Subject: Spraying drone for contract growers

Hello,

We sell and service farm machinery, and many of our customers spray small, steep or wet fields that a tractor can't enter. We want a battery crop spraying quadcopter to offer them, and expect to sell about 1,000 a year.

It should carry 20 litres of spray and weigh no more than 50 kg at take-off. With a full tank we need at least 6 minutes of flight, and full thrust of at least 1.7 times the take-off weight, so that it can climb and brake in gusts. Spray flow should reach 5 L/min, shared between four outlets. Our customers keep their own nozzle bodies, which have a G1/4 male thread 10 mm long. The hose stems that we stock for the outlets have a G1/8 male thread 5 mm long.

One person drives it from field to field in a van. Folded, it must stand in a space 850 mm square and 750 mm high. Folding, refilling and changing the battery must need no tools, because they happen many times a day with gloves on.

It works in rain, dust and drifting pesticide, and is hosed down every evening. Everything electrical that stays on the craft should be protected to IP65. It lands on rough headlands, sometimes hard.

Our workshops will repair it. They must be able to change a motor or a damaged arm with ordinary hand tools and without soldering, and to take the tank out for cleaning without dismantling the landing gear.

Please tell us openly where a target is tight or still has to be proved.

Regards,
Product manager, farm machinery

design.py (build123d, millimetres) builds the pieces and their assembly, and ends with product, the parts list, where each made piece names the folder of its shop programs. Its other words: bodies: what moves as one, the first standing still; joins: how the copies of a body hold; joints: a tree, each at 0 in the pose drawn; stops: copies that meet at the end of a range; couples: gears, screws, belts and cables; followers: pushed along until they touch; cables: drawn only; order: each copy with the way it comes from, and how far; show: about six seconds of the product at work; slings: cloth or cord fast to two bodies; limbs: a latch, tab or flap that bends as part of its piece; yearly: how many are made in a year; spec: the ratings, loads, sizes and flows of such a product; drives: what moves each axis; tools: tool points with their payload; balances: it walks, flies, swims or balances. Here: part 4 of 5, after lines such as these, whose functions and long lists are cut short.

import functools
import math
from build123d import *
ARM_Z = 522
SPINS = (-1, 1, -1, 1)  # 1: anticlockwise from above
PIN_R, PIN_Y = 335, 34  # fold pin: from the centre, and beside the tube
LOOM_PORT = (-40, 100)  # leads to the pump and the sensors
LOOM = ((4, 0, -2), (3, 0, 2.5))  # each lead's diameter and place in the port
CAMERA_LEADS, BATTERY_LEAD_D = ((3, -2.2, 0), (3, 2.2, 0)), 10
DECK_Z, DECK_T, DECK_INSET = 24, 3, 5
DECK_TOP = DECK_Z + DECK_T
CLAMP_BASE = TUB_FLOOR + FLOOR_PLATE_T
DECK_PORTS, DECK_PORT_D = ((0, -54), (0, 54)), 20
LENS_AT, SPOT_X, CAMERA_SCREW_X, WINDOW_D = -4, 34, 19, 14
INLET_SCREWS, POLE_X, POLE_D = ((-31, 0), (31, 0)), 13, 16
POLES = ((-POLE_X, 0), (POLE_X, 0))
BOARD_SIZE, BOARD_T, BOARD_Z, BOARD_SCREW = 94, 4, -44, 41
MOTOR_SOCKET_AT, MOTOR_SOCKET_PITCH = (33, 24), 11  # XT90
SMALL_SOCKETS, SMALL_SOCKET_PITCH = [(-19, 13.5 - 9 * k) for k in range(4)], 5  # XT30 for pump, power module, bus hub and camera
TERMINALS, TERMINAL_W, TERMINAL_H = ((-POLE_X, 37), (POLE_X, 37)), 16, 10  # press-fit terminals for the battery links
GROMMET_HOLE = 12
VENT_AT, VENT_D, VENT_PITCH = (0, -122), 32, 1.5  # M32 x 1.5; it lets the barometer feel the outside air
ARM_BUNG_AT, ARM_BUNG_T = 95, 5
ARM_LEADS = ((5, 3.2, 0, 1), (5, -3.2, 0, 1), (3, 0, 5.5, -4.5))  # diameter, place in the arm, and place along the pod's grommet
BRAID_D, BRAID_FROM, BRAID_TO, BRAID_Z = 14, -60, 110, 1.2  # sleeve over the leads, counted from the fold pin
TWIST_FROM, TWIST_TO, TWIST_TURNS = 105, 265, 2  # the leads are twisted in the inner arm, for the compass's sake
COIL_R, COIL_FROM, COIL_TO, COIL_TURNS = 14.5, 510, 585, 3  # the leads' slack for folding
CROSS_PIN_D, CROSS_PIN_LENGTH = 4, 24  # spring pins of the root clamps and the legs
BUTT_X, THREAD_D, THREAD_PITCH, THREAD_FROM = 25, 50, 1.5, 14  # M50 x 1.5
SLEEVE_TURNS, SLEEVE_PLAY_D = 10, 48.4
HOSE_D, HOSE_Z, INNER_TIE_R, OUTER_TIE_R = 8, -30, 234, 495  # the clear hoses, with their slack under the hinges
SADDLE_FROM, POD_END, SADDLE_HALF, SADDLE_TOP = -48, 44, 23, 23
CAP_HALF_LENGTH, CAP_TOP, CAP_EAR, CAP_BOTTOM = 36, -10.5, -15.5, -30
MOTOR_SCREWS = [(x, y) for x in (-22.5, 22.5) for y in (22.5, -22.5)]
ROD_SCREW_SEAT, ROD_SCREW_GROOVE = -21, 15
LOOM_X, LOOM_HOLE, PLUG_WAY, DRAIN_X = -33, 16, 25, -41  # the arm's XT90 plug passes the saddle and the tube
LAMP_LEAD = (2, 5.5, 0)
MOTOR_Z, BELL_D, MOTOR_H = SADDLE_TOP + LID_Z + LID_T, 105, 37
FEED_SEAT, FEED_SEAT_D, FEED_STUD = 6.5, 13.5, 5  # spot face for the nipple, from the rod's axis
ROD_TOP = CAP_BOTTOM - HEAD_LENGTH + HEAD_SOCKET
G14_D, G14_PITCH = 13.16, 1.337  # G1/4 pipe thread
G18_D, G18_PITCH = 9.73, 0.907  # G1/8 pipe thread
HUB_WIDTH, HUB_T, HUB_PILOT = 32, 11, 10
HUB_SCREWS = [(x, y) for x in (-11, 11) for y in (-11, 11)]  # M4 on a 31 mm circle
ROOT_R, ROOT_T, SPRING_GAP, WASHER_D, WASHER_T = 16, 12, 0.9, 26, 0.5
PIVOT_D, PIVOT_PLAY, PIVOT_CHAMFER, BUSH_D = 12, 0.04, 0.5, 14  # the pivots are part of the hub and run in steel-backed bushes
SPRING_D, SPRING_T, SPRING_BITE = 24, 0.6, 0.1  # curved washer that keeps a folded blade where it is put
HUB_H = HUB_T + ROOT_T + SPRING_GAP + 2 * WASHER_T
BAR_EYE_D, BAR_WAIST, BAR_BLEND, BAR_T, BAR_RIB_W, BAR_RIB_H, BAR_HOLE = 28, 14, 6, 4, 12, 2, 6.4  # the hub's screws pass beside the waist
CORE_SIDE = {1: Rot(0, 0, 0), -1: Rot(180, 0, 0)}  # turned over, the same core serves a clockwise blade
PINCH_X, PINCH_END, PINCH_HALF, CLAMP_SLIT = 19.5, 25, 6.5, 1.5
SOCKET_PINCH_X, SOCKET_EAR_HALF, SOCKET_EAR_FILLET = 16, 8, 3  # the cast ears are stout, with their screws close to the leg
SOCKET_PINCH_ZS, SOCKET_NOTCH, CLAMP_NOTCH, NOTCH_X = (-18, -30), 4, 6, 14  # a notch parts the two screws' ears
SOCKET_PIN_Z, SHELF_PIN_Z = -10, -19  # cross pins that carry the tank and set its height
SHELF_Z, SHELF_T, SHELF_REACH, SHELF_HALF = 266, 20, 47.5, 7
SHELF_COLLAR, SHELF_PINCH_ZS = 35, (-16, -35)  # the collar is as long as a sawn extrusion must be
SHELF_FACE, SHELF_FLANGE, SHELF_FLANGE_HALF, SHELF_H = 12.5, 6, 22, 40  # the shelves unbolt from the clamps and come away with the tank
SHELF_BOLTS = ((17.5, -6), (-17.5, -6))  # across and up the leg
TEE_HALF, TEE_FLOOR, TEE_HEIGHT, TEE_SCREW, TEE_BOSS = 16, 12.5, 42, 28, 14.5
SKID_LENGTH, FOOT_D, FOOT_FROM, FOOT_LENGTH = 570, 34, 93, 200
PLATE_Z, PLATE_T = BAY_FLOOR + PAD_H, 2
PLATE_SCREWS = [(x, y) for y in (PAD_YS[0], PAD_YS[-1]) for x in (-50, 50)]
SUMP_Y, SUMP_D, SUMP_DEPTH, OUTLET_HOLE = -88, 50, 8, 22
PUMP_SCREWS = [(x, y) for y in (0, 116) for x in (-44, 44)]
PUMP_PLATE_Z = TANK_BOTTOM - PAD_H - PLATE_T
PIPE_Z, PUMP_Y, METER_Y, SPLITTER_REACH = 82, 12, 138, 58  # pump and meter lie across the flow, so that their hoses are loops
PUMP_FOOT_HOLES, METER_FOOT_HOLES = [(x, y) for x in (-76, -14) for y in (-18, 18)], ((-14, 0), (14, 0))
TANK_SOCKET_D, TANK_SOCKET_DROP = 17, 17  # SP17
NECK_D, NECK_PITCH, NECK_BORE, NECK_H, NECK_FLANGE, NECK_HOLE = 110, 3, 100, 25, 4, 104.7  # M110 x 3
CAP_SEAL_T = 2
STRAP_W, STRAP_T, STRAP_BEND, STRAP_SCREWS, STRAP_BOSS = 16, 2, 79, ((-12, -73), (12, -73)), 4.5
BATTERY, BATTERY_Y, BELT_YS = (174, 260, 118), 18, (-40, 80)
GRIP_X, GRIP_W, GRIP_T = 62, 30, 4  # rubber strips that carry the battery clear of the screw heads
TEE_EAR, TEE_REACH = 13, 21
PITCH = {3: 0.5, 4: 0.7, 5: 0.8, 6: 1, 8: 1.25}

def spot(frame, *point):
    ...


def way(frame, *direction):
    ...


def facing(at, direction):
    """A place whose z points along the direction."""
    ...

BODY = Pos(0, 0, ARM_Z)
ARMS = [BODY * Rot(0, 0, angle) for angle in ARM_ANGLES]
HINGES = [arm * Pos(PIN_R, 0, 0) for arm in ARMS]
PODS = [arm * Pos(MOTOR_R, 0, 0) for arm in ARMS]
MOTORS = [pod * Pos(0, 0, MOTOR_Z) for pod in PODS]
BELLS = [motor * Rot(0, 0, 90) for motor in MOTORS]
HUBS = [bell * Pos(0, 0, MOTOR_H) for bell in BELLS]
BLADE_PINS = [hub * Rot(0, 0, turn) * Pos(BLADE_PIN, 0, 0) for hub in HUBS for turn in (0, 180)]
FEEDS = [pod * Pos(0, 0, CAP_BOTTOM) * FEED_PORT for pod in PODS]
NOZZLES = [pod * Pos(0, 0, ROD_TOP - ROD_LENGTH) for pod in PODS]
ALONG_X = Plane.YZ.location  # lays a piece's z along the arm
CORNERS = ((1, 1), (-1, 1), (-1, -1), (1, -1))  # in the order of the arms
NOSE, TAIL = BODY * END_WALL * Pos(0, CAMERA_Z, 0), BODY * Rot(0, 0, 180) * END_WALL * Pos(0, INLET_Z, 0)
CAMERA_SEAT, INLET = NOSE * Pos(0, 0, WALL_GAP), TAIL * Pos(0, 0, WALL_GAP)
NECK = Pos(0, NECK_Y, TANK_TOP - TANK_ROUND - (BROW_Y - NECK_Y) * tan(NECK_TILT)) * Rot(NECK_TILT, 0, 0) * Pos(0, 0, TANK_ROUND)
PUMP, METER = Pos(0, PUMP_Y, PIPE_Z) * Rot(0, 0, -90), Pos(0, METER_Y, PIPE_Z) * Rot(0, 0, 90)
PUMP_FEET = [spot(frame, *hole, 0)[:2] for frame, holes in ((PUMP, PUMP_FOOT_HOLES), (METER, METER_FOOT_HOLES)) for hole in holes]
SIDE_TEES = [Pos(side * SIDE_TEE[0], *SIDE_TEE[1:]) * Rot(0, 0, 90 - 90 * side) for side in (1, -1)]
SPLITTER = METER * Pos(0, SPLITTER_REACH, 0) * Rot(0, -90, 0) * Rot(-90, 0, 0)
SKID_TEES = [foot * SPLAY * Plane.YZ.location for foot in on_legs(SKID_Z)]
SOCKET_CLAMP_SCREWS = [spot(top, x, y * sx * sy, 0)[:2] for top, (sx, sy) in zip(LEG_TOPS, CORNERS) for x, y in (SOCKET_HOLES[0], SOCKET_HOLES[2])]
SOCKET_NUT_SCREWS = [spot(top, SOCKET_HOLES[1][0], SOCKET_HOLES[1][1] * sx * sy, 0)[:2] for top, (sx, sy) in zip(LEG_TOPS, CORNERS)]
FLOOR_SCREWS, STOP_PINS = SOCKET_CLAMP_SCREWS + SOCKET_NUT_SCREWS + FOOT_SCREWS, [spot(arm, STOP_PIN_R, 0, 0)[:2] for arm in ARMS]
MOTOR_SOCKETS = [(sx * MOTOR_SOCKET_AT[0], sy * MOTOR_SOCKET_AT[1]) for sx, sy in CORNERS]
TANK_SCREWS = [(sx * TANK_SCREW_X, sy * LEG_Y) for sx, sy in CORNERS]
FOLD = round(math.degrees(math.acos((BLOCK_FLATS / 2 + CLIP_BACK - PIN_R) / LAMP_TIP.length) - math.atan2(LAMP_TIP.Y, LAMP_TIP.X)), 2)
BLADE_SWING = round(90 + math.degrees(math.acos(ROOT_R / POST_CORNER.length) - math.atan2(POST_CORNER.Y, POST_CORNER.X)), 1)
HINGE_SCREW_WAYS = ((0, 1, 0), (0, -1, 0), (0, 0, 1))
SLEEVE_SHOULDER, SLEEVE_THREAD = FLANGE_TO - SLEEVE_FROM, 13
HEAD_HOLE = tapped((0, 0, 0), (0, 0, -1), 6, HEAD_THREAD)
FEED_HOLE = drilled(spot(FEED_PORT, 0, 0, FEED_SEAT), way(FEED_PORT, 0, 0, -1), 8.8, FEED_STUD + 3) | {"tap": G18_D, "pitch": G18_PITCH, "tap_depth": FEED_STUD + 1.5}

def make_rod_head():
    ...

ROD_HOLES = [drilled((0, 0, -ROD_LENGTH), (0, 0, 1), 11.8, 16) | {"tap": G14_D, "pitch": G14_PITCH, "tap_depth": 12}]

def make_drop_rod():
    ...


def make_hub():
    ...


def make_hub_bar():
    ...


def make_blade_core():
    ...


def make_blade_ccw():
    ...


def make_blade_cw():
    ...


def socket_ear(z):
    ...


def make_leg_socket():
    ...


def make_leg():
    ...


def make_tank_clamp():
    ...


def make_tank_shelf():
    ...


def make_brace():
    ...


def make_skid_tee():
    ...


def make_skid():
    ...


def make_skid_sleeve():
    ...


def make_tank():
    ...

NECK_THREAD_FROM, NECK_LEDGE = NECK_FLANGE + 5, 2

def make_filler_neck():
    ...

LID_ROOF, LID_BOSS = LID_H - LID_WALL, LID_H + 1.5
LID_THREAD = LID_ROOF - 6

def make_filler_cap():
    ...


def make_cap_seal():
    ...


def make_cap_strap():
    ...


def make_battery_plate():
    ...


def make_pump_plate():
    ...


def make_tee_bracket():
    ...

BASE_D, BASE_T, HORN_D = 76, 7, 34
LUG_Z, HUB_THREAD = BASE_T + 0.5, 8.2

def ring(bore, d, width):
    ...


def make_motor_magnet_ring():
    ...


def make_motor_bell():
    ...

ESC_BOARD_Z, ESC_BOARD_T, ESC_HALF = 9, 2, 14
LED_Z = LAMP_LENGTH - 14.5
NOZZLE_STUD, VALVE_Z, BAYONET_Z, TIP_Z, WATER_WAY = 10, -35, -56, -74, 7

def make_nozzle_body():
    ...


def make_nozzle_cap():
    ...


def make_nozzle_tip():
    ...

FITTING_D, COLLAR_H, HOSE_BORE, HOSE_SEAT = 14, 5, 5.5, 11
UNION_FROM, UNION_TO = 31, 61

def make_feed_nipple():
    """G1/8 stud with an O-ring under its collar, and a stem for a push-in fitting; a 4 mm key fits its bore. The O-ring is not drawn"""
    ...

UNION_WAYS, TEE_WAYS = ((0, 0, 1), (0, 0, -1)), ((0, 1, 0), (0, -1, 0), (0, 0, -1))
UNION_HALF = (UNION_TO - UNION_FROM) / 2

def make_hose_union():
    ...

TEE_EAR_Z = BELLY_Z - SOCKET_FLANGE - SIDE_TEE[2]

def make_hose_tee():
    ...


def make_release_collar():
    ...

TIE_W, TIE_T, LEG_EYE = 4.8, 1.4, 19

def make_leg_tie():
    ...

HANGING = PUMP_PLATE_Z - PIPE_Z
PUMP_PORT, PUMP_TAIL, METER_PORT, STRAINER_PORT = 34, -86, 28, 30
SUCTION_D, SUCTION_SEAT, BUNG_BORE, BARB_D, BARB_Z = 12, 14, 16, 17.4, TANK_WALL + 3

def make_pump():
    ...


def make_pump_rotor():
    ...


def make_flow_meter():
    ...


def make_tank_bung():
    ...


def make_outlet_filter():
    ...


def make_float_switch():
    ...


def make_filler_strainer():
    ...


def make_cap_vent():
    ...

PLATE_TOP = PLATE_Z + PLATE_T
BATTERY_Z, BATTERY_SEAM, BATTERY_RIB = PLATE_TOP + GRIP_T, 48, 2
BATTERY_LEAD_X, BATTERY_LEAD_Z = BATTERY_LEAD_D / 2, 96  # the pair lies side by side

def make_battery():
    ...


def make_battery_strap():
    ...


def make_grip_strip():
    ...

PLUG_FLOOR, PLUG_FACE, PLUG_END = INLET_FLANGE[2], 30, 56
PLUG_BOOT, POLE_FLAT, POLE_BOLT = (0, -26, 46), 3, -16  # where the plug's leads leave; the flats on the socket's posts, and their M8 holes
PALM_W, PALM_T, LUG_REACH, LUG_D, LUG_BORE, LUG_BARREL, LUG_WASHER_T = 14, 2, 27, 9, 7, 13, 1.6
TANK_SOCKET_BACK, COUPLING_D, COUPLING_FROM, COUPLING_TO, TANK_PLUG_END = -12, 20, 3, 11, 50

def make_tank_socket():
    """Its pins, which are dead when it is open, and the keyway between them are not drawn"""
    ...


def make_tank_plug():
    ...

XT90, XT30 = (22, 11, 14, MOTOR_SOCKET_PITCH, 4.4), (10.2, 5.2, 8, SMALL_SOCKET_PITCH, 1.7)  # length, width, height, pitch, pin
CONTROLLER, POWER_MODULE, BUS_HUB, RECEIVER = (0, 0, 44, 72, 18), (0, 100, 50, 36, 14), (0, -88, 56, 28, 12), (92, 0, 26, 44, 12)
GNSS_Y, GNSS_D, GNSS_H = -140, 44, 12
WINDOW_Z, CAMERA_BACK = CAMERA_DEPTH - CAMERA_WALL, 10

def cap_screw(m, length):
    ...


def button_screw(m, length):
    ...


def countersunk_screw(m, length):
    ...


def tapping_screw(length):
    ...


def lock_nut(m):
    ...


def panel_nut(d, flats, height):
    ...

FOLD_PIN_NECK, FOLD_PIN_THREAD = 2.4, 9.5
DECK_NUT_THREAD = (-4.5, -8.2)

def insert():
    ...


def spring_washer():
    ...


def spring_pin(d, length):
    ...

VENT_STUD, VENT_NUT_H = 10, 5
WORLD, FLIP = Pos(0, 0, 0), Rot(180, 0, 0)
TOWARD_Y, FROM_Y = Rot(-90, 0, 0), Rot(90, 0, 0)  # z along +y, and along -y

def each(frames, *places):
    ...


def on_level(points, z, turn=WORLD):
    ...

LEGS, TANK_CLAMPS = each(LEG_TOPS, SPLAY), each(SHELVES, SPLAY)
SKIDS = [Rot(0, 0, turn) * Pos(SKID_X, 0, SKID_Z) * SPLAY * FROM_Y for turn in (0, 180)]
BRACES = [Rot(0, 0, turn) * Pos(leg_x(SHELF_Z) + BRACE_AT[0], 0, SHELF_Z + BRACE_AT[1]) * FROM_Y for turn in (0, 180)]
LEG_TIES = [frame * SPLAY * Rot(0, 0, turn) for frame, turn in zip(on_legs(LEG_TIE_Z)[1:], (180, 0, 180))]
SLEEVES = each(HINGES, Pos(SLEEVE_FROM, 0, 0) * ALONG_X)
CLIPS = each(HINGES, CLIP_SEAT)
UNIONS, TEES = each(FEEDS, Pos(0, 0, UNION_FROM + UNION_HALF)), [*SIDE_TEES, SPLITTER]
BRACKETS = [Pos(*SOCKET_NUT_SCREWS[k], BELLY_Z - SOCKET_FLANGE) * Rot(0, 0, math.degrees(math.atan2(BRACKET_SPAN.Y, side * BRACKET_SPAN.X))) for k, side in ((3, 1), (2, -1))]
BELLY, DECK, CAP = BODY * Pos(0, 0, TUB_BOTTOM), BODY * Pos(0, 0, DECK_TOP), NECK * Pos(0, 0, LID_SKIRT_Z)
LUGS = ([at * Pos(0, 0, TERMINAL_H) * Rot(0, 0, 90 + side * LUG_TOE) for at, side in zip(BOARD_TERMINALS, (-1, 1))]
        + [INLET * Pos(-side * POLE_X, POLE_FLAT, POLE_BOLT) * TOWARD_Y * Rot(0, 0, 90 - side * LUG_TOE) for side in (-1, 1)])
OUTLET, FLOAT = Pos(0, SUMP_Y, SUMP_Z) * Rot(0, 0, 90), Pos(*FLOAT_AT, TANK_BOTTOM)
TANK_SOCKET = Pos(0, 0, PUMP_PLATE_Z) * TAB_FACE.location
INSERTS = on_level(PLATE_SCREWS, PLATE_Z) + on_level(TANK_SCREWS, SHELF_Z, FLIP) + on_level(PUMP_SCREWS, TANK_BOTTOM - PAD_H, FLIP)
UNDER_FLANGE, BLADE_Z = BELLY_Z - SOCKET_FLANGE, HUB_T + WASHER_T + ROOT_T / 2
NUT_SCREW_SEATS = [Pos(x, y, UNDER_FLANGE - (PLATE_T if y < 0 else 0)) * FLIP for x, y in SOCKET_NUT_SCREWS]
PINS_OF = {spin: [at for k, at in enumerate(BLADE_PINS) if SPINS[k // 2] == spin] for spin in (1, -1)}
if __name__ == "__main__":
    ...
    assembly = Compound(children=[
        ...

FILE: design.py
        *[at * make_motor_magnet_ring() for at in BELLS],  # Motor magnet ring
        *[at * make_motor_bell() for at in BELLS],  # Motor bell
        *[at * make_hub() for at in HUBS],  # Hub
        *[at * cap_screw(4, 18) for at in each(HUBS, *on_level(HUB_SCREWS, HUB_T))],  # Hub screw
        *[at * Pos(0, 0, HUB_H) * make_hub_bar() for at in HUBS],  # Hub bar
        *[at * Pos(0, 0, HUB_T) * ring(PIVOT_D + 0.2, WASHER_D, WASHER_T) for at in BLADE_PINS],  # Lower washer
        *[at * Pos(0, 0, HUB_H - SPRING_GAP - WASHER_T) * ring(PIVOT_D + 0.2, WASHER_D, WASHER_T) for at in BLADE_PINS],  # Upper washer
        *[at * Pos(0, 0, HUB_H - SPRING_GAP - SPRING_BITE) * spring_washer() for at in BLADE_PINS],  # Spring washer
        *[at * Pos(0, 0, HUB_H + BAR_T + BAR_RIB_H) * button_screw(6, 16) for at in BLADE_PINS],  # Blade screw
        *[at * Pos(0, 0, HUB_T + WASHER_T) * ring(PIVOT_D, BUSH_D, ROOT_T) for at in BLADE_PINS],  # Blade bush
        *[at * Pos(0, 0, BLADE_Z) * CORE_SIDE[SPINS[k // 2]] * make_blade_core() for k, at in enumerate(BLADE_PINS)],  # Blade core
        *[at * Pos(0, 0, BLADE_Z) * make_blade_ccw() for at in PINS_OF[1]],  # Blade ccw
        *[at * Pos(0, 0, BLADE_Z) * make_blade_cw() for at in PINS_OF[-1]],  # Blade cw

        *[at * Pos(0, 0, CAP_BOTTOM) * make_rod_head() for at in PODS],  # Rod head
        *[at * Pos(0, 0, ROD_SCREW_SEAT) * countersunk_screw(6, 16) for at in PODS],  # Rod screw
        *[at * Pos(0, 0, ROD_TOP) * make_drop_rod() for at in PODS],  # Drop rod
        *[at * make_nozzle_body() for at in NOZZLES],  # Nozzle body
        *[at * make_nozzle_cap() for at in NOZZLES],  # Nozzle cap
        *[at * make_nozzle_tip() for at in NOZZLES],  # Nozzle tip
        *[at * Pos(0, 0, FEED_SEAT) * make_feed_nipple() for at in FEEDS],  # Feed nipple
        *[at * make_hose_union() for at in UNIONS],  # Hose union
        *[at * facing(Vector(out) * UNION_HALF, out) * make_release_collar() for at in UNIONS for out in UNION_WAYS],  # Union collar
        *[at * make_hose_tee() for at in TEES],  # Hose tee
        *[at * facing(Vector(out) * TEE_REACH, out) * make_release_collar() for at in TEES for out in TEE_WAYS],  # Tee collar
        *[at * make_tee_bracket() for at in BRACKETS],  # Tee bracket
        *[at * Pos(-TEE_EAR, 0, TEE_EAR_Z - PLATE_T) * FLIP * cap_screw(3, 10) for at in SIDE_TEES],  # Bracket screw

        *[at * make_leg_socket() for at in LEGS],  # Leg socket
        *[at * cap_screw(4, 18) for at in on_level(SOCKET_CLAMP_SCREWS, UNDER_FLANGE, FLIP)],  # Socket screw
        *[at * cap_screw(4, 22) for at in NUT_SCREW_SEATS],  # Socket bolt
        *[at * lock_nut(4) for at in on_level(SOCKET_NUT_SCREWS, ARM_Z + CLAMP_BASE)],  # Socket nut
        *[at * Pos(SOCKET_PINCH_X, socket_ear(z), z) * TOWARD_Y * cap_screw(3, 16) for at in LEGS for z in SOCKET_PINCH_ZS],  # Socket pinch screw
        *[at * make_leg() for at in LEGS],  # Leg
        *[at * Pos(0, CROSS_PIN_LENGTH / 2, z) * TOWARD_Y * spring_pin(CROSS_PIN_D, CROSS_PIN_LENGTH) for frames, z in ((LEGS, SOCKET_PIN_Z), (TANK_CLAMPS, SHELF_PIN_Z)) for at in frames],  # Leg pin
        *[at * make_leg_tie() for at in LEG_TIES],  # Leg tie
        *[at * make_tank_clamp() for at in TANK_CLAMPS],  # Tank clamp
        *[at * Pos(PINCH_X, PINCH_HALF, z) * TOWARD_Y * cap_screw(3, 12) for at in TANK_CLAMPS for z in SHELF_PINCH_ZS],  # Clamp pinch screw
        *[at * make_tank_shelf() for at in TANK_CLAMPS],  # Tank shelf
        *[at * Pos(SHELF_FLANGE - SHELF_FACE, y, z) * ALONG_X * cap_screw(4, 12) for at in TANK_CLAMPS for y, z in SHELF_BOLTS],  # Shelf screw
        *[at * make_brace() for at in BRACES],  # Brace
        *[at * make_skid_tee() for at in SKID_TEES],  # Skid tee
        *[at * Pos(0, y, TEE_BOSS) * cap_screw(3, 35) for y in (0, TEE_SCREW) for at in SKID_TEES],  # Tee bolt
        *[at * Pos(0, y, -TEE_BOSS) * FLIP * lock_nut(3) for y in (0, TEE_SCREW) for at in SKID_TEES],  # Tee nut
        *[at * make_skid() for at in SKIDS],  # Skid
        *[at * Pos(0, 0, FOOT_FROM) * make_skid_sleeve() for at in each(SKIDS, WORLD, FLIP)],  # Skid sleeve

        WORLD * make_tank(),  # Tank-1
        *[at * insert() for at in INSERTS],  # Tank insert
        *[at * ring(5.3, 10, 1) for at in on_level(TANK_SCREWS, SHELF_Z - SHELF_T, FLIP)],  # Tank washer
        *[at * cap_screw(5, 30) for at in on_level(TANK_SCREWS, SHELF_Z - SHELF_T - 1, FLIP)],  # Tank screw
        NECK * make_filler_neck(),  # Filler neck-1
        NECK * make_filler_strainer(),  # Filler strainer-1
        CAP * make_filler_cap(),  # Filler cap-1
        CAP * Pos(0, 0, LID_ROOF - CAP_SEAL_T) * make_cap_seal(),  # Cap seal-1
        CAP * make_cap_vent(),  # Cap vent-1
        CAP * Pos(0, 0, LID_BOSS) * make_cap_strap(),  # Cap strap-1
        *[NECK * at * tapping_screw(9.5) for at in on_level(STRAP_SCREWS, NECK_FLANGE + STRAP_T)],  # Strap screw
        *[at * make_tank_bung() for at in (OUTLET, FLOAT)],  # Tank bung
        OUTLET * make_outlet_filter(),  # Outlet filter-1
        FLOAT * make_float_switch(),  # Float switch-1
        Pos(0, 0, PUMP_PLATE_Z) * make_pump_plate(),  # Pump plate-1
        PUMP * make_pump(),  # Pump-1
        PUMP * make_pump_rotor(),  # Pump rotor-1
        METER * make_flow_meter(),  # Flow meter-1
        *[at * button_screw(4, 8) for at in on_level(PUMP_FEET, PUMP_PLATE_Z + PLATE_T)],  # Pump screw
        TANK_SOCKET * make_tank_socket(),  # Tank socket-1
        TANK_SOCKET * Pos(0, 0, -PLATE_T) * FLIP * panel_nut(TANK_SOCKET_D, 21, 4),  # Tank socket nut-1
        TANK_SOCKET * make_tank_plug(),  # Tank plug-1
        Pos(0, 0, PLATE_Z) * make_battery_plate(),  # Battery plate-1
        *[at * button_screw(5, 10) for at in on_level(PLATE_SCREWS, PLATE_TOP) + on_level(PUMP_SCREWS, PUMP_PLATE_Z, FLIP)],  # Plate screw
        *[Pos(x, BATTERY_Y, PLATE_TOP) * make_grip_strip() for x in (-GRIP_X, GRIP_X)],  # Grip strip
        Pos(0, BATTERY_Y, BATTERY_Z) * make_battery(),  # Battery-1
        *[Pos(0, y, BATTERY_Z) * make_battery_strap() for y in BELT_YS],  # Battery strap
    ])


# ================================================================ The product
X, Y, Z = [1, 0, 0], [0, 1, 0], [0, 0, 1]
BACK_X, BACK_Y, BACK_Z = [-1, 0, 0], [0, -1, 0], [0, 0, -1]
FOUR = range(4)
BLACK, SILVER, STAINLESS = "black anodised", "aluminium", "stainless steel"


def names(piece, count, first=1):
    return [f"{piece}-{n}" for n in range(first, first + count)]


def of(k, *pieces):
    """The copies that belong to the k-th arm or corner; a piece may come with its count there."""
    counted = [(piece, 1) if isinstance(piece, str) else piece for piece in pieces]
    return [name for piece, count in counted for name in names(piece, count, k * count + 1)]


def blades_of(k):
    return of(k // 2, ("Blade ccw" if SPINS[k] > 0 else "Blade cw", 2))


def made(piece, material, finish, **more):
    return {piece: {"folder": piece.lower().replace(" ", "_"), "material": material, "finish": finish, **more}}


def unit(name, material, finish, grams, **more):
    return {"bought": name, "material": material, "finish": finish, "grams": grams, **more}


def thread(male, d, start, end, pitch=None):
    return {"male": male, "d": d, "pitch": pitch or PITCH[d], "from": list(start), "to": list(end)}


def tappings(holes):
    return [thread(False, h["tap"], h["at"], Vector(*h["at"]) + Vector(*h["along"]) * h["tap_depth"], h.get("pitch")) for h in holes if "tap" in h]


MOTOR = "brushless outrunner motor 9616, 100 KV, 14S, 1925 W continuous, with two sealed 6901 bearings and three 5 mm bullet pins"
PUMP_UNIT = "brushless motor 51.8 V 60 W with speed controller and diaphragm pump head, 5 L/min, 3.5 bar, IP65"

NOZZLE = "full cone spray nozzle G1/4, 1.25 L/min, with anti-drip valve"
UNION, TEE = "push-in union, 8 mm tube, 10 bar", "push-in tee with mounting ear, 8 mm tube, 10 bar"
CAMERA = "FPV camera with two switched 3 W spot lamps in aluminium bodies, 14 to 72 V in, 8 W"
# Screws in metal threads go in with medium thread locker, which also seals those through the tub's floor; the nozzles' G1/4 threads go in with PTFE tape.
SCREWS = {"Canopy screw": "ISO4762 M3x14", "Deck screw": "ISO4762 M4x35", "Root pinch screw": "ISO4762 M4x35", "Camera screw": "ISO4762 M3x14", "Camera nut": "ISO10511 M3",
          "Hatch screw": "TAPPING 2.9x13", "Board screw": "TAPPING 2.9x9.5", "Foot screw": "ISO4762 M4x12", "Root screw": "ISO4762 M4x8", "Pod screw": "ISO4762 M4x12",
          "Cover screw": "ISO4762 M3x10", "Motor screw": "ISO4762 M4x35", "Hub screw": "ISO4762 M4x18", "Bracket screw": "ISO4762 M3x10", "Socket screw": "ISO4762 M4x18",
          "Socket bolt": "ISO4762 M4x22", "Socket nut": "ISO10511 M4", "Lug screw": "ISO4762 M8x12", "Lug washer": "ISO7089 M8", "Tank washer": "ISO7089 M5",
          "Tank screw": "ISO4762 M5x30", "Strap screw": "TAPPING 2.9x9.5", "Pump screw": "ISO7380 M4x8", "Plate screw": "ISO7380 M5x10", "Rod screw": "ISO10642 M6x16",
          "Hinge screw": "ISO10642 M4x8", "Fold washer": "ISO7089 M5", "Fold nut": "ISO7040 M5", "Blade screw": "ISO7380 M6x16", "Pod pin": "ISO4026 M3x6", "Plug screw": "ISO4762 M4x10",
          "Plug washer": "ISO7089 M4", "Shelf screw": "ISO4762 M4x12", "Socket pinch screw": "ISO4762 M3x16", "Clamp pinch screw": "ISO4762 M3x12"}
BLACK_SCREWS = {"Clip screw": "ISO7380 M3x10", "Lid screw": "ISO7380 M3x12", "Tee bolt": "ISO4762 M3x35", "Tee nut": "ISO10511 M3"}
CROSS_PIN = unit("slotted spring pin ISO 8752 4 x 24, heavy duty, stainless", "stainless spring steel 301", STAINLESS, 1.4)
THRUST_WASHER = unit("acetal thrust washer 12.2 x 26 x 0.5", "acetal (POM)", "black plastic", 0.3)

PIECES = {
    **made("Tub", "PA6-GF30", "#2b2b2d plastic"),
    **made("Canopy", "ASA", "#ee1f1f plastic"),
    **made("Canopy gasket", "foam", "black foam"),
    **made("Deck", "phenolic laminate", "#1c1c1e plastic"),
    **made("Belly cover", "PA6-GF30", "#2b2b2d plastic"),
    **made("Distribution board", "FR4", "green"),
    **made("Camera housing", "aluminium A380", "#3c3c3e paint"),
    **made("Camera gasket", "rubber EPDM", "black rubber"),
    **made("Socket gasket", "rubber EPDM", "black rubber"),
    **made("Floor plate", "aluminium 5052-H32", BLACK),
    **made("Root clamp", "aluminium 6061-T6", BLACK),
    **made("Arm seal", "rubber EPDM", "black rubber"),
    **made("Inner arm", "aluminium 6061-T6", BLACK),
    **made("Arm bung", "rubber EPDM", "black rubber"),
    **made("Hinge root", "aluminium A380", "#262628 paint", threads=[thread(True, THREAD_D, (THREAD_FROM, 0, 0), (BUTT_X, 0, 0), THREAD_PITCH)]),
    **made("Hinge tip", "aluminium A380", "#262628 paint"),
    **made("Lock sleeve", "aluminium 6061-T6", BLACK, threads=[thread(False, THREAD_D, (0, 0, 0), (0, 0, SLEEVE_THREAD), THREAD_PITCH)]),
    **made("Arm clip", "acetal (POM)", "#1e1e20 plastic"),
    **made("Outer arm", "phenolic laminate", "#1c1c1e plastic"),
    **made("Pod saddle", "aluminium 6061-T6", SILVER),
    **made("Pod cap", "aluminium 6061-T6", SILVER),
    **made("Controller housing", "aluminium A380", SILVER),
    **made("Pod gasket", "silicone", "#b8b8b8 rubber"),
    **made("Controller cover", "aluminium A380", SILVER),
    **made("Pod lid", "aluminium 5052-H32", BLACK),
    **made("Phase bush", "silicone", "black rubber"),
    **made("Lamp lens", "PC", "clear"),
    **made("Rod head", "aluminium 6061-T6", BLACK, threads=tappings([HEAD_HOLE, FEED_HOLE])),
    **made("Drop rod", "aluminium 6061-T6", BLACK, threads=tappings(ROD_HOLES)),
    **made("Hub", "aluminium 6061-T6", BLACK),
    **made("Hub bar", "aluminium 6061-T6", BLACK),
    **made("Blade ccw", "PA6-GF30", "#303032 plastic"),
    **made("Blade cw", "PA6-GF30", "#303032 plastic"),
    **made("Blade core", "aluminium 7075-T6", SILVER),
    **made("Leg socket", "aluminium A380", "#262628 paint"),
    **made("Leg", "aluminium 7075-T6", BLACK),
    **made("Tank clamp", "aluminium 6061-T6", BLACK),
    **made("Tank shelf", "aluminium 6061-T6", BLACK),
    **made("Brace", "aluminium 6061-T6", BLACK),
    **made("Skid tee", "PA6-GF30", "#262628 plastic"),
    **made("Skid", "aluminium 7075-T6", BLACK),
    **made("Skid sleeve", "foam", "#323234 rubber"),
    **made("Tank", "HDPE", "#f2f2f0 plastic"),
    **made("Filler neck", "HDPE", "#f2f2f0 plastic", threads=[thread(True, NECK_D, (0, 0, NECK_THREAD_FROM), (0, 0, NECK_H - 1.5), NECK_PITCH)]),
    **made("Filler cap", "PP", "#2b2b2d plastic", threads=[thread(False, NECK_D, (0, 0, 0), (0, 0, LID_THREAD), NECK_PITCH)]),
    **made("Cap seal", "rubber FKM", "black rubber"),
    **made("Cap strap", "rubber EPDM", "black rubber"),
    **made("Battery plate", "aluminium 5052-H32", BLACK),
    **made("Pump plate", "aluminium 5052-H32", BLACK),
    **made("Tee bracket", "aluminium 5052-H32", BLACK),

    "Motor base": unit(MOTOR, "aluminium 6061-T6", BLACK, 140, threads=[thread(False, 4, (x, y, 0), (x, y, BASE_T)) for x, y in MOTOR_SCREWS]),
    "Motor stator": unit(MOTOR, "electrical steel M270-35A", "dark grey paint", 260),
    "Motor windings": unit(MOTOR, "copper", "copper", 220),
    "Phase plug": unit(MOTOR, "PA66 and brass", "black plastic", 8),
    "Motor bearing outer": unit(MOTOR, "bearing steel 100Cr6", "steel", 8),
    "Motor bearing inner": unit(MOTOR, "bearing steel 100Cr6", "steel", 4),
    "Motor magnet ring": unit(MOTOR, "steel and neodymium", "#303032 paint", 165),
    "Motor bell": unit(MOTOR, "aluminium and steel", SILVER, 125, threads=[thread(False, 4, (x, y, MOTOR_H), (x, y, MOTOR_H - HUB_THREAD)) for x, y in HUB_SCREWS]),
    "Speed controller": unit("brushless speed controller 14S, 80 A continuous, 120 A peak, potted, with three 5 mm bullet sockets", "FR4", "#202830 plastic", 90),
    "Arm lamp": unit("LED navigation lamp 12 V 1 W, potted, IP65", "aluminium", "#303032 paint", 9),
    "Battery": unit("lithium polymer battery 14S 51.8 V 22 Ah 25C, with protection board and thermistor", "ABS", "#222224 plastic", 7200),
    "Battery strap": unit("hook and loop cinch strap 25 x 850 with buckle", "nylon webbing", "black fabric", 24, flexible=True),
    "Battery socket": unit("keyed anti-spark battery connector, 350 A, sealed panel half with shrouded 10 mm pins and M8 posts", "PA66 and brass", "black plastic", 105,
                           threads=[thread(False, 4, (x, y, 0), (x, y, PLUG_FLOOR - 1)) for x, y in INLET_SCREWS]
                           + [thread(False, 8, (x, POLE_FLAT, POLE_BOLT), (x, 1 - POLE_D / 2, POLE_BOLT)) for x, _ in POLES]),
    "Battery plug": unit("keyed anti-spark battery connector, 350 A, right-angle cable half with recessed 10 mm sleeves", "PA66 and brass", "black plastic", 70),
    "Board terminal": unit("press-fit power terminal 16 x 16, 36 pins, M8, 350 A", "brass", "tin-plated steel", 20, threads=[thread(False, 8, (0, 0, TERMINAL_H), (0, 0, 0.5))]),
    "Link lug": unit("bare ring terminal 25 mm2, M8", "copper", "tin-plated steel", 6.6),
    "Tank socket": unit("circular connector SP17, 7 pins, panel, 500 V, 5 A, IP68, with potted leads", "PA66 and brass", "black plastic", 10,
                        threads=[thread(True, TANK_SOCKET_D, (0, 0, 0), (0, 0, TANK_SOCKET_BACK), 1), thread(True, COUPLING_D, (0, 0, COUPLING_FROM), (0, 0, COUPLING_TO), 1.5)]),
    "Tank socket nut": unit("panel nut M17 x 1, nylon", "PA66", "black plastic", 1, threads=[thread(False, TANK_SOCKET_D, (0, 0, 0), (0, 0, 4), 1)]),
    "Tank plug": unit("circular connector SP17, 7 sleeves, cable plug with coupling nut and gland, 500 V, 5 A, IP68", "PA66 and brass", "black plastic", 18,
                      threads=[thread(False, COUPLING_D, (0, 0, COUPLING_FROM + 1), (0, 0, COUPLING_TO), 1.5)]),
    "Arm socket": unit("XT90 board socket, 90 A peak", "PA66 and brass", "yellow plastic", 7),
    "Arm plug": unit("XT90 cable plug, 90 A peak", "PA66 and brass", "yellow plastic", 7),
    "Small socket": unit("XT30 board socket, 15 A", "PA66 and brass", "yellow plastic", 1),
    "Small plug": unit("XT30 cable plug, 15 A", "PA66 and brass", "yellow plastic", 1),
    "Flight controller": unit("spraying flight controller 5 V 5 W with gyroscopes, accelerometers and barometer", "aluminium", BLACK, 90),
    "Power module": unit("power module, 20 to 60 V in, 5 V 4 A and 12 V 3 A out", "aluminium", BLACK, 45),
    "Bus hub": unit("CAN bus hub board, 20 to 60 V in, 1 W, 5 V out, cased", "ABS", "dark grey plastic", 25),
    "Radio receiver": unit("2.4 GHz control and video radio 12 V 4 W", "ABS", "dark grey plastic", 25),
    "Satellite receiver": unit("GNSS receiver with compass 5 V 1 W", "ABS", "black plastic", 30),
    "Camera": unit(CAMERA, "aluminium", "#1a1a1c paint", 18),
    "Spot lamp": unit(CAMERA, "aluminium", "#d8d4b4 plastic", 6),
    "Pump": unit(PUMP_UNIT, "PP-GF30", "#262628 plastic", 290, threads=[thread(False, 4, (x, y, HANGING), (x, y, HANGING - 7.5)) for x, y in PUMP_FOOT_HOLES]),
    "Pump rotor": unit(PUMP_UNIT, "steel and neodymium", "steel", 110),
    "Flow meter": unit("turbine flow meter 0.3 to 6 L/min, 5 V, 8 mm ports, IP65", "acetal (POM)", "#262628 plastic", 45, threads=[thread(False, 4, (x, y, HANGING), (x, y, HANGING - 7.5)) for x, y in METER_FOOT_HOLES]),
    "Outlet filter": unit("tank outlet with 50 mesh filter bowl, 12 mm push-in port", "PP", "#262628 plastic", 32),
    "Float switch": unit("push-in float switch, reed contact 5 V, IP65", "PP", "white plastic", 9),
    "Tank bung": unit("top-hat tank grommet 22 x 16, FKM", "rubber FKM", "black rubber", 3),
    "Filler strainer": unit("filler basket strainer 100 mm", "PP", "white plastic", 18),
    "Cap vent": unit("push-in breather valve 10 mm, FKM", "rubber FKM", "#2b2b2d rubber", 2),
    "Nozzle body": unit(NOZZLE, "acetal (POM)", "#222224 plastic", 34, threads=[thread(True, G14_D, (0, 0, 0), (0, 0, NOZZLE_STUD), G14_PITCH)]),
    "Nozzle cap": unit(NOZZLE, "acetal (POM)", "#22b81e plastic", 8),
    "Nozzle tip": unit(NOZZLE, "ceramic", "white ceramic", 2),
    "Feed nipple": unit("stem adaptor G1/8 to 8 mm push-in, with FKM O-ring, stainless", "stainless steel 316", STAINLESS, 16, threads=[thread(True, G18_D, (0, 0, 0), (0, 0, -FEED_STUD), G18_PITCH)]),
    "Hose union": unit(UNION, "acetal (POM)", "#222224 plastic", 5),
    "Union collar": unit(UNION, "acetal (POM)", "#2a2fb8 plastic", 0.5),
    "Hose tee": unit(TEE, "acetal (POM)", "#222224 plastic", 10, threads=[thread(False, 3, (-TEE_EAR, 0, TEE_EAR_Z), (-TEE_EAR, 0, TEE_EAR_Z + 8))]),
    "Tee collar": unit(TEE, "acetal (POM)", "#2a2fb8 plastic", 0.5),
    **{tie: unit("cable tie 4.8 x 200 with saddle for 8 mm hose, nylon", "PA66", "black plastic", 1.5, flexible=True) for tie in ("Inner tie", "Outer tie", "Leg tie")},
    **{piece: unit(f"push-in sealing grommet, {hole} mm hole, for {leads}, EPDM", "rubber EPDM", "black rubber", 1.2)
       for piece, hole, leads in (("Camera grommet", GROMMET_HOLE, "two 3 mm leads"), ("Loom grommet", GROMMET_HOLE, "two leads of 3 and 4 mm"), ("Loom bush", LOOM_HOLE, "four leads of 2 to 5 mm"))},
    "Hull vent": unit("screw-in pressure equalising vent M32 x 1.5 with ePTFE membrane and O-ring, 16 L/min at 12 mbar, IP68", "PC", "black plastic", 16,
                      threads=[thread(True, VENT_D, (0, 0, 0), (0, 0, VENT_STUD), VENT_PITCH)]),
    "Vent nut": unit("gland lock nut M32 x 1.5, nylon", "PA66", "black plastic", 2, threads=[thread(False, VENT_D, (0, 0, 0), (0, 0, VENT_NUT_H), VENT_PITCH)]),
    "Fold pin": unit("shoulder screw 6 x 50, M5, ISO 7379, stainless", "stainless steel 420", STAINLESS, 14.8, threads=[thread(True, 5, (0, 0, -FOLD_PIN_NECK), (0, 0, -FOLD_PIN_THREAD))]),
    "Hatch ring": unit("O-ring 130 x 2, FKM 60 Shore A", "rubber FKM", "black rubber", 2.4),
    "Floor limiter": unit("knurled compression limiter 4.3 x 8 x 3, aluminium", "aluminium 6061-T6", SILVER, 0.3),  # its knurl, 8.3 across, is not drawn
    "Deck nut": unit("blind rivet nut M3, flat head, sheet 2-3.5, aluminium", "aluminium", SILVER, 0.35, threads=[thread(False, 3, *[(0, 0, z) for z in DECK_NUT_THREAD])]),
    "Spring washer": unit("curved spring washer 12.4 x 24 x 0.6, stainless, free height 1.8, 140 N/mm", "stainless spring steel 301", STAINLESS, 1.6, flexible=True),
    "Canopy washer": {"bought": "NYLON M3"}, "Camera washer": {"bought": "NYLON M3"},
    "Grip strip": unit("self-adhesive rubber strip 30 x 240 x 4, EPDM", "rubber EPDM", "black rubber", 32),
    "Fold bush": unit("wrapped composite bush 6 x 8 x 6", "mild steel strip with sintered bronze and PTFE lining", "tin-plated steel", 1),
    "Blade bush": unit("wrapped composite bush 12 x 14 x 12", "mild steel strip with sintered bronze and PTFE lining", "tin-plated steel", 3.7),
    "Sleeve keeper": unit("flat wire retaining ring 44 x 1.2, stainless", "stainless spring steel 301", STAINLESS, 1.6, flexible=True),
    "Sleeve ring": {"bought": "ORING 45x2"},
    "Tank insert": {"bought": "INSERT M5x10"},
    "Hinge pin": unit("slotted spring pin ISO 8752 3 x 4, heavy duty, stainless", "stainless spring steel 301", STAINLESS, 0.13),
    "Stop pin": CROSS_PIN, "Leg pin": CROSS_PIN, "Lower washer": THRUST_WASHER, "Upper washer": THRUST_WASHER,
    **{piece: {"bought": size, "finish": STAINLESS} for piece, size in SCREWS.items()},
    **{piece: {"bought": size, "material": "stainless steel 304", "finish": "blackened steel"} for piece, size in BLACK_SCREWS.items()},
}

MOTOR_FIXED = ("Motor base", "Motor stator", "Motor windings", "Phase plug", ("Motor bearing outer", 2))
MOTOR_TURNING = ("Motor magnet ring", "Motor bell", ("Motor bearing inner", 2))
NOZZLE_PARTS, UNION_PARTS = ("Nozzle body", "Nozzle cap", "Nozzle tip"), ("Hose union", ("Union collar", 2))
BODIES = {"frame": ["Tub-1"], "pump shaft": ["Pump rotor-1"], "filler cap": ["Filler cap-1", "Cap seal-1", "Cap vent-1"]}
for k in FOUR:
    BODIES[f"outer arm {k + 1}"] = of(k, "Hinge tip", ("Fold bush", 2), "Sleeve keeper", "Outer arm", ("Hinge pin", 2), "Outer tie", "Pod saddle", ("Pod pin", 4), "Pod cap", ("Pod screw", 4), "Controller housing",
                                      "Loom bush", "Speed controller", "Pod gasket", "Controller cover", ("Cover screw", 2), "Pod lid", ("Lid screw", 2), "Phase bush", ("Motor screw", 4),
                                      "Lamp lens", "Arm lamp", *MOTOR_FIXED, "Rod head", "Rod screw", "Drop rod", *NOZZLE_PARTS, "Feed nipple", *UNION_PARTS)
    BODIES[f"sleeve {k + 1}"] = of(k, "Lock sleeve", "Sleeve ring")
    BODIES[f"propeller {k + 1}"] = of(k, *MOTOR_TURNING, "Hub", ("Hub screw", 4), "Hub bar", ("Lower washer", 2), ("Upper washer", 2), ("Spring washer", 2), ("Blade screw", 2))
    BODIES |= {f"blade {j}": [blade, f"Blade core-{j}", f"Blade bush-{j}"] for j, blade in enumerate(blades_of(k), 2 * k + 1)}


def joined(how, pieces, to):
    """Each copy to one other, or to its fellow in a list."""
    return [[a, b, how] for a, b in zip(pieces, [to] * len(pieces) if isinstance(to, str) else to)]


AVIONICS = ["Flight controller-1", "Power module-1", "Bus hub-1", "Radio receiver-1", "Satellite receiver-1"]
SOCKETS, PLUGS = names("Arm socket", 4) + names("Small socket", 4), names("Arm plug", 4) + names("Small plug", 4)
BLADES = [blade for k in FOUR for blade in blades_of(k)]
JOINS = [
    ["Canopy gasket-1", "Tub-1", "glue"], *joined("crimp", names("Deck nut", 8), "Deck-1"),
    *joined("glue", ["Camera-1", *names("Spot lamp", 2)], "Camera housing-1"),  # with heat-conducting epoxy
    *joined("press", names("Floor limiter", len(FLOOR_SCREWS)), "Tub-1"), *joined("press", names("Stop pin", 4), names("Root clamp", 4)),
    *joined("glue", AVIONICS, "Deck-1"),  # on pads of double-sided foam tape, which are not drawn
    *joined("solder", SOCKETS, "Distribution board-1"),  # by selective wave on the preheated board, before it is fitted
    *joined("press", names("Board terminal", 2), "Distribution board-1"),
    *joined("press", PLUGS + ["Battery plug-1"], SOCKETS + ["Battery socket-1"]),  # plugs are held by their sprung contacts and pull out by hand
    *joined("press", [*names("Arm seal", 4), "Camera grommet-1", "Loom grommet-1"], "Tub-1"),
    *joined("clamp", names("Root clamp", 4), names("Inner arm", 4)), *joined("press", names("Arm bung", 4), names("Inner arm", 4)), *joined("glue", names("Inner arm", 4), names("Hinge root", 4)),
    *joined("tie", names("Inner tie", 4), names("Inner arm", 4)), *joined("tie", names("Outer tie", 4), names("Outer arm", 4)), *joined("tie", names("Leg tie", 3), names("Leg", 3, 2)),
    *[join for k in FOUR for join in joined("press", of(k, ("Fold bush", 2), ("Hinge pin", 2)), f"Hinge tip-{k + 1}")],
    *joined("snap", names("Sleeve keeper", 4), names("Hinge tip", 4)),
    *joined("glue", names("Outer arm", 4), names("Hinge tip", 4)),
    *joined("overmould", BLADES, names("Blade core", 8)), *joined("press", 2 * names("Blade bush", 8), names("Blade core", 8) + BLADES),
    *joined("clamp", names("Pod cap", 4), names("Outer arm", 4)),
    *joined("glue", names("Speed controller", 4), names("Controller housing", 4)),  # bedded in heat-conducting potting, which is not drawn
    *joined("glue", names("Lamp lens", 4), names("Outer arm", 4)),
    *joined("glue", names("Arm lamp", 4), names("Lamp lens", 4)), *joined("glue", names("Drop rod", 4), names("Rod head", 4)),
    *joined("press", names("Hose union", 4), names("Feed nipple", 4)), ["Hose tee-3", "Flow meter-1", "press"],  # push-in fittings: a toothed ring holds and an O-ring seals
    *[join for k in FOUR for join in joined("press", of(k, ("Union collar", 2)), f"Hose union-{k + 1}")],  # release collars slide a little in their fittings
    *joined("clamp", names("Leg socket", 4), names("Leg", 4)), *joined("clamp", names("Tank clamp", 4), names("Leg", 4)),
    *joined("glue", names("Tank shelf", 4), ["Brace-1", "Brace-2", "Brace-2", "Brace-1"]), *joined("press", names("Skid sleeve", 4), ["Skid-1", "Skid-1", "Skid-2", "Skid-2"]),
    *joined("press", names("Leg pin", 8), names("Leg socket", 4) + names("Tank clamp", 4)),
    *joined("press", names("Tank insert", 12), "Tank-1"),  # knurled inserts, melted into closed pockets
    *joined("press", names("Tank bung", 2), "Tank-1"), *joined("press", ["Outlet filter-1", "Float switch-1"], names("Tank bung", 2)),
    ["Filler neck-1", "Tank-1", "weld"],  # on a hot plate
    ["Filler strainer-1", "Filler neck-1", "rests"], ["Cap vent-1", "Filler cap-1", "press"],
    *joined("press", names("Loom bush", 4), names("Controller housing", 4)), *joined("press", names("Phase bush", 4), names("Controller cover", 4)), *joined("glue", names("Grip strip", 2), "Battery plate-1"),
    *joined("tie", names("Battery strap", 2), "Battery-1"), *joined("tie", names("Battery strap", 2), "Battery plate-1"),  # closed by hook and loop
]

UNLOCKED, UNLOCKING = 360 * SLEEVE_TURNS, THREAD_PITCH * SLEEVE_TURNS
JOINTS = [{"name": "pump", "type": "hinge", "on": "frame", "moves": "pump shaft", "at": spot(PUMP, 0, 0, 0), "axis": way(PUMP, *X)},
          {"name": "filler", "type": "screw", "on": "frame", "moves": "filler cap", "at": spot(CAP, 0, 0, 0), "axis": way(CAP, *Z), "pitch": NECK_PITCH, "range": [0, 7 * 360], "comes_out": True,
           "holds_by": ["Cap seal-1", "Filler neck-1"]}]
STOPS = []
for k in FOUR:
    n, arm = k + 1, f"outer arm {k + 1}"
    JOINTS += [{"name": f"fold {n}", "type": "hinge", "on": "frame", "moves": arm, "at": spot(HINGES[k], 0, PIN_Y, 0), "axis": Z, "range": [0, FOLD], "after": {f"lock {n}.turn": UNLOCKED},
                "holds_by": of(k, "Lock sleeve", "Hinge root")},  # that holds it open; folded, the next arm's clip holds it
               {"name": f"lock {n}", "type": "turn-slide", "on": arm, "moves": f"sleeve {n}", "at": spot(SLEEVES[k], 0, 0, 0), "axis": way(ARMS[k], *X),
                "range": {"turn": [0, UNLOCKED], "slide": [0, UNLOCKING]}, "holds_by": of(k, "Sleeve ring", "Hinge tip")},
               {"name": f"rotor {n}", "type": "hinge", "on": arm, "moves": f"propeller {n}", "at": spot(MOTORS[k], 0, 0, 0), "axis": Z}]
    STOPS += [{"joint": f"fold {n}", "at": 0, "between": of(k, "Hinge tip", "Hinge root")},
              {"joint": f"fold {n}", "at": FOLD, "between": [f"Lamp lens-{n}", f"Arm clip-{n % 4 + 1}"]},
              {"joint": f"lock {n}.slide", "at": 0, "between": of(k, "Lock sleeve", "Hinge tip")}, {"joint": f"lock {n}.slide", "at": UNLOCKING, "between": of(k, "Lock sleeve", "Sleeve keeper")}]
    for j, blade in enumerate(blades_of(k), 2 * k):
        JOINTS.append({"name": f"swing {j + 1}", "type": "hinge", "on": f"propeller {n}", "moves": f"blade {j + 1}", "at": spot(BLADE_PINS[j], 0, 0, BLADE_Z), "axis": Z,
                       "range": [-BLADE_SWING, BLADE_SWING], "holds_by": [f"Upper washer-{j + 1}", blade]})
        STOPS += [{"joint": f"swing {j + 1}", "at": end, "between": [blade, f"Hub-{n}"]} for end in (-BLADE_SWING, BLADE_SWING)]


def cable(d, finish, *stations, body="frame"):
    """Stations are (frame, point, direction), with the body's name in front where it changes."""
    through = []
    for station in stations:
        body, frame, point, direction = station if len(station) == 4 else (body, *station)
        through.append([body, spot(frame, *point), way(frame, *direction)])
    return {"d": d, "finish": finish, "through": through}


RED, DARK, CLEAR = "red rubber", "black rubber", "clear"
PLUG_TOP, ESC_UNDER, LEAD_Z = 2 * XT90[2] + BOARD_T + BOARD_Z, SADDLE_TOP + ESC_BOARD_Z, DECK_TOP + 7


def arm_cables(k):
    (sx, sy), (x, y), arm, hinge, pod, outer = CORNERS[k], MOTOR_SOCKETS[k], ARMS[k], HINGES[k], PODS[k], f"outer arm {k + 1}"

    def coil(start):
        """Loose turns in the outer tube. They hold 200 mm of slack, and the fold takes 78."""
        quarter = (COIL_TO - COIL_FROM) / (4 * COIL_TURNS)
        turns = [(arm * Rot(start + 90 * n, 0, 0), (COIL_FROM + n * quarter, COIL_R, 0), (quarter, 0, COIL_R * math.pi / 2)) for n in range(4 * COIL_TURNS + 1)]
        lead_in, run_out = ((arm * Rot(start + way * 75, 0, 0), (end + way * 32, COIL_R, 0), X) for end, way in ((COIL_FROM, -1), (COIL_TO, 1)))
        return [lead_in, *turns, run_out]

    def along(lead, start, z):
        _, side, height, riser = lead
        quarter = (TWIST_TO - TWIST_FROM) / (4 * TWIST_TURNS)
        twist = [(arm * Rot(90 * n, 0, 0), (TWIST_FROM + n * quarter, side, height), (quarter, -height * math.pi / 2, side * math.pi / 2)) for n in range(1, 4 * TWIST_TURNS)]
        return [*[(arm, (r, side, height), X) for r in (ARM_BUNG_AT - 2, TWIST_FROM)], *twist,
                (hinge, (BRAID_FROM, side, height), X), (outer, hinge, (BRAID_TO, side, height), X), *coil(start), (pod, (LOOM_X - 20, side, z), X),
                (pod, (LOOM_X + riser, side, 17), Z), (pod, (LOOM_X + riser, side, ESC_UNDER), Z)]

    tee = SIDE_TEES[sx < 0]
    return [
        *[cable(lead[0], finish, (BODY, (x + pole * MOTOR_SOCKET_PITCH / 2, y, PLUG_TOP), Z), (arm, (68, lead[1], 7), X), *along(lead, -120 + math.copysign(60, lead[1]), -8))
          for pole, finish in ((1, RED), (-1, DARK)) for lead in [ARM_LEADS[pole * sy > 0]]],
        cable(3, DARK, (BODY, (sx * CONTROLLER[2] / 2, sy * 16, LEAD_Z + 4), (sx, 0, 0)), (BODY, (sx * 44, sy * 28, DECK_Z), (sx * 0.4, sy * 0.5, -1)), (arm, (74, 0, 11), (1, 0, -0.4)),
              *along(ARM_LEADS[2], 60, -2.5)),
        # A stiff braided sleeve, tied to the leads, keeps them off the hinge's edges and pushes them back into the tube as the arm opens.
        cable(BRAID_D, "black fabric", (hinge, (BRAID_FROM, 0, BRAID_Z), X), (outer, hinge, (BRAID_TO, 0, BRAID_Z), X)),
        cable(LAMP_LEAD[0], DARK, *[(pod, (LOOM_X + LAMP_LEAD[1], 0, z), BACK_Z) for z in (ESC_UNDER, 17)], (pod, (-10, 0, 0), X), (pod, (POD_END + LED_Z, 0, 0), X), body=outer),
        cable(HOSE_D, CLEAR, (tee, (0, sx * sy * (TEE_REACH - HOSE_SEAT), 0), (0, sx * sy, 0)), (tee, (0, sx * sy * (TEE_REACH + 8), 0), (0, sx * sy, 0)),
              (BODY, (sx * 149, sy * 108, -38), (0, sy, 0.08)), (arm, (INNER_TIE_R, 0, HOSE_Z), X), (hinge, (-28, 16, -42), (1, 0.3, 0)), (outer, hinge, (48, 20, -42), (1, -0.2, 0)),
              (arm, (OUTER_TIE_R, 0, HOSE_Z), X), (pod, (-125, 0, HOSE_Z), X), (FEEDS[k], (0, 0, UNION_TO + COLLAR_H + 2), BACK_Z), (FEEDS[k], (0, 0, UNION_TO - HOSE_SEAT), BACK_Z)),
    ]


def delivery_hose(sx, *start):
    """From the splitter, outside the tank clamp and up a front leg."""
    tie, tee = LEG_TIES[1 + (sx > 0)], SIDE_TEES[sx < 0]
    return cable(HOSE_D, CLEAR, *[(SPLITTER, (0, sx * reach, 0), (0, sx, 0)) for reach in (TEE_REACH - HOSE_SEAT, TEE_REACH + 8)], *start,
                 (WORLD, (sx * 200, -34, 190), (sx * 0.25, -0.25, 1)), (tie, (-sx * 9, -LEG_EYE, -125), Z), (tie, (0, -LEG_EYE, 0), Z),
                 (tee, (0, 0, -TEE_REACH - 8), Z), (tee, (0, 0, HOSE_SEAT - TEE_REACH), Z))


def hose_loop(d, side, *seats):
    """A half circle between two ports that face the same way, so that both ends are pushed in together."""
    (x0, y0), (x1, y1) = seats
    start, radius = side * (PUMP_PORT + 10), (y1 - y0) / 2
    return cable(d, CLEAR, *[(WORLD, (x, y0, PIPE_Z), (side, 0, 0)) for x in (side * x0, start)], (WORLD, (start + side * radius, y0 + radius, PIPE_Z), Y),
                 *[(WORLD, (x, y1, PIPE_Z), (-side, 0, 0)) for x in (start, side * x1)])


def loom_lead(lead, *start):
    """One lead of the loom that leaves the belly, passes over the battery's bay and runs down the rear left leg to the tank's plug."""
    (d, dx, dy), (x, y), tie = lead, LOOM_PORT, LEG_TIES[0]
    return cable(d, DARK, *start, (BELLY, (x + dx, y + dy, 12), BACK_Z), (BELLY, (x + dx, y + dy, -6), BACK_Z), (WORLD, (-62, 78 + dy, 452 - dy), (-1, -1.2, 0)),
                 (WORLD, (-112, 43 + dy, 440 - dy), (-1, -0.1, -0.7)), (tie, (0, dy - LEG_EYE, 0), BACK_Z), (tie, (-8, dy - LEG_EYE, -125), BACK_Z),
                 (WORLD, (-198, 44 + dy, 170), (0.3, 0.1, -1)), *[(TANK_SOCKET, (-dy, 0, z), BACK_Z) for z in (TANK_PLUG_END + 10, TANK_PLUG_END)])


def tank_lead(at, *end, finish=DARK):
    """From the back of the tank's socket."""
    return cable(2, finish, (TANK_SOCKET, (*at, TANK_SOCKET_BACK), BACK_Z), *end)


def battery_leads(k, finish):
    """One pole: from the pack to its plug, and the link from the socket's post to the board."""
    x, (_, boot, level), rear = (2 * k - 1) * BATTERY_LEAD_X, PLUG_BOOT, BATTERY_Y + BATTERY[1] / 2
    board, post, mouth, z = LUGS[k], LUGS[k + 2], (LUG_REACH, 0, LUG_D / 2), BATTERY_Z + BATTERY_LEAD_Z
    start, end = Vector(spot(board, *mouth)), Vector(spot(post, *mouth))
    middle = (start + end) / 2
    return [cable(BATTERY_LEAD_D, finish, (WORLD, (x, rear, z), Y), (WORLD, (x, rear + 50, z - 8), Y), (WORLD, (x, rear + 86, z + 28), Z), (INLET, (-x, boot, level), Y)),
            cable(BATTERY_LEAD_D, finish, (board, mouth, X), (WORLD, (x, middle.Y, middle.Z), (0, end.Y - start.Y, 1.8 * (end.Z - start.Z))), (post, mouth, BACK_X))]


def camera_lead(lead, *start):
    d, x, _ = lead
    return cable(d, DARK, *start, (NOSE, (x, LENS_AT, -10), Z), (CAMERA_SEAT, (x, LENS_AT, CAMERA_BACK), Z))


def deck_link(start, end):
    heading = tuple(b - a for a, b in zip(start, end)) + (0,)
    return cable(3, DARK, (BODY, (*start, LEAD_Z), heading), (BODY, (*end, LEAD_Z), heading))


SMALL_TOP = 2 * XT30[2] + BOARD_T + BOARD_Z

CABLES = [
    *battery_leads(0, DARK), *battery_leads(1, RED), *[lead for k in FOUR for lead in arm_cables(k)],
    *[cable(d, DARK, (BODY, (*socket, SMALL_TOP), Z), (BODY, (-10, sy * 26, 8), (0.3, sy, 0.5)), (BODY, (-5, port[1], DECK_Z + 1), (0, sy, 1)), (BODY, (-5, case[1] - sy * case[3] / 2, LEAD_Z + 1), (0, sy, 0)))
      for d, socket, port, case, sy in ((4, SMALL_SOCKETS[1], DECK_PORTS[1], POWER_MODULE, 1), (3, SMALL_SOCKETS[2], DECK_PORTS[0], BUS_HUB, -1))],
    camera_lead(CAMERA_LEADS[0], (BODY, (*SMALL_SOCKETS[3], SMALL_TOP), Z), (BODY, (-14, -40, -6), (0.2, -1, 0))),
    deck_link((15, CONTROLLER[3] / 2), (15, POWER_MODULE[1] - POWER_MODULE[3] / 2)), deck_link((15, -CONTROLLER[3] / 2), (15, BUS_HUB[1] + BUS_HUB[3] / 2)),
    deck_link((0, BUS_HUB[1] - BUS_HUB[3] / 2), (0, GNSS_Y + GNSS_D / 2)), deck_link((CONTROLLER[2] / 2, 0), (RECEIVER[0] - RECEIVER[2] / 2, 0)),
    camera_lead(CAMERA_LEADS[1], (BODY, (RECEIVER[0], -RECEIVER[3] / 2, LEAD_Z), BACK_Y), (BODY, (62, -52, LEAD_Z + 3), (-1, -0.3, 0)), (BODY, (17, DECK_PORTS[0][1], LEAD_Z + 4), BACK_X),
                (BODY, (2, DECK_PORTS[0][1], DECK_Z - 3), BACK_Z), (BODY, (2, -78, 5), BACK_Y)),
    loom_lead(LOOM[0], (BODY, (*SMALL_SOCKETS[0], SMALL_TOP), Z), (BODY, (-20, 40, -6), Y), (BODY, (-36, 80, -8), (-0.3, 1, 0))),
    loom_lead(LOOM[1], (BODY, (3, CONTROLLER[3] / 2, LEAD_Z), Y), (BODY, (3, DECK_PORTS[1][1], DECK_Z), (0, 0.3, -1)), (BODY, (-16, 84, 8), (-0.8, 1, -0.1))),
    *[tank_lead((-3, 2 + dz), (WORLD, (-37, 72, 96 + dz), Y), (WORLD, (-38, 98, 90 + dz), Y), (WORLD, (-25, 111, 89 + dz), X), (PUMP, (PUMP_TAIL, -12, 7 + dz), X), finish=finish)
      for dz, finish in ((1.2, RED), (-1.2, DARK))],
    tank_lead((-3, -3), (WORLD, (-40, 72, 88), (0, 1, -0.4)), (WORLD, (-32, 102, 75), (0.2, 1, 0)), (PUMP, (PUMP_TAIL, -12, -7), X)),
    tank_lead((1, -4), (WORLD, (-36, 70, 84), (0, 1, -0.4)), (WORLD, (-38, 108, 75), (0.3, 1, 0)), (METER, (-12.7, 12.7, -6), (1, -1, 0))),
    tank_lead((4, 2), (WORLD, (-38, 40, 100), BACK_Y), (WORLD, (-32, -14, 104), (0.2, -1, 0.2)), (FLOAT, (-11.5, 0, -6), X)),
    hose_loop(SUCTION_D, -1, (STRAINER_PORT - SUCTION_SEAT, SUMP_Y), (PUMP_PORT - SUCTION_SEAT, PUMP_Y)), hose_loop(HOSE_D, 1, (PUMP_PORT - HOSE_SEAT, PUMP_Y), (METER_PORT - HOSE_SEAT, METER_Y)),
    delivery_hose(1, (WORLD, (0, 212, 90), X), (WORLD, (120, 110, 108), (0.5, -1, 0.15))), delivery_hose(-1, (WORLD, (-88, 62, 72), (-1, -1, 0)), (WORLD, (-150, 8, 98), (-1, -0.7, 0.8))),
]


def put(copies, source=None, travel=30, frame=WORLD, **more):
    step = {"put": [copies] if isinstance(copies, str) else copies, **more}
    return step | {"from": way(frame, *source), "travel": travel} if source else step


def group(name, steps, *move, **more):
    """Builds a group aside, then puts it in."""
    return [{"group": name, "steps": steps}, put("@" + name, *move, **more)]


def root_steps(k):
    arm, screws = ARMS[k], of(k, ("Hinge screw", 6))
    return group(f"arm root {k + 1}", [
        put(of(k, "Hinge root")), put(of(k, "Inner arm"), BACK_X, 60, arm), *[put(screws[n::3], out, 12, arm) for n, out in enumerate(HINGE_SCREW_WAYS)],
        put(of(k, "Arm clip"), BACK_Y, 10, arm), put(of(k, ("Clip screw", 2)), BACK_Y, 15, CLIPS[k]), put(of(k, "Inner tie"), in_place="tied"),
    ], X, 95, arm) + [put(of(k, "Root screw"), Z, 20), put(of(k, "Root pinch screw"), Z, 40)]
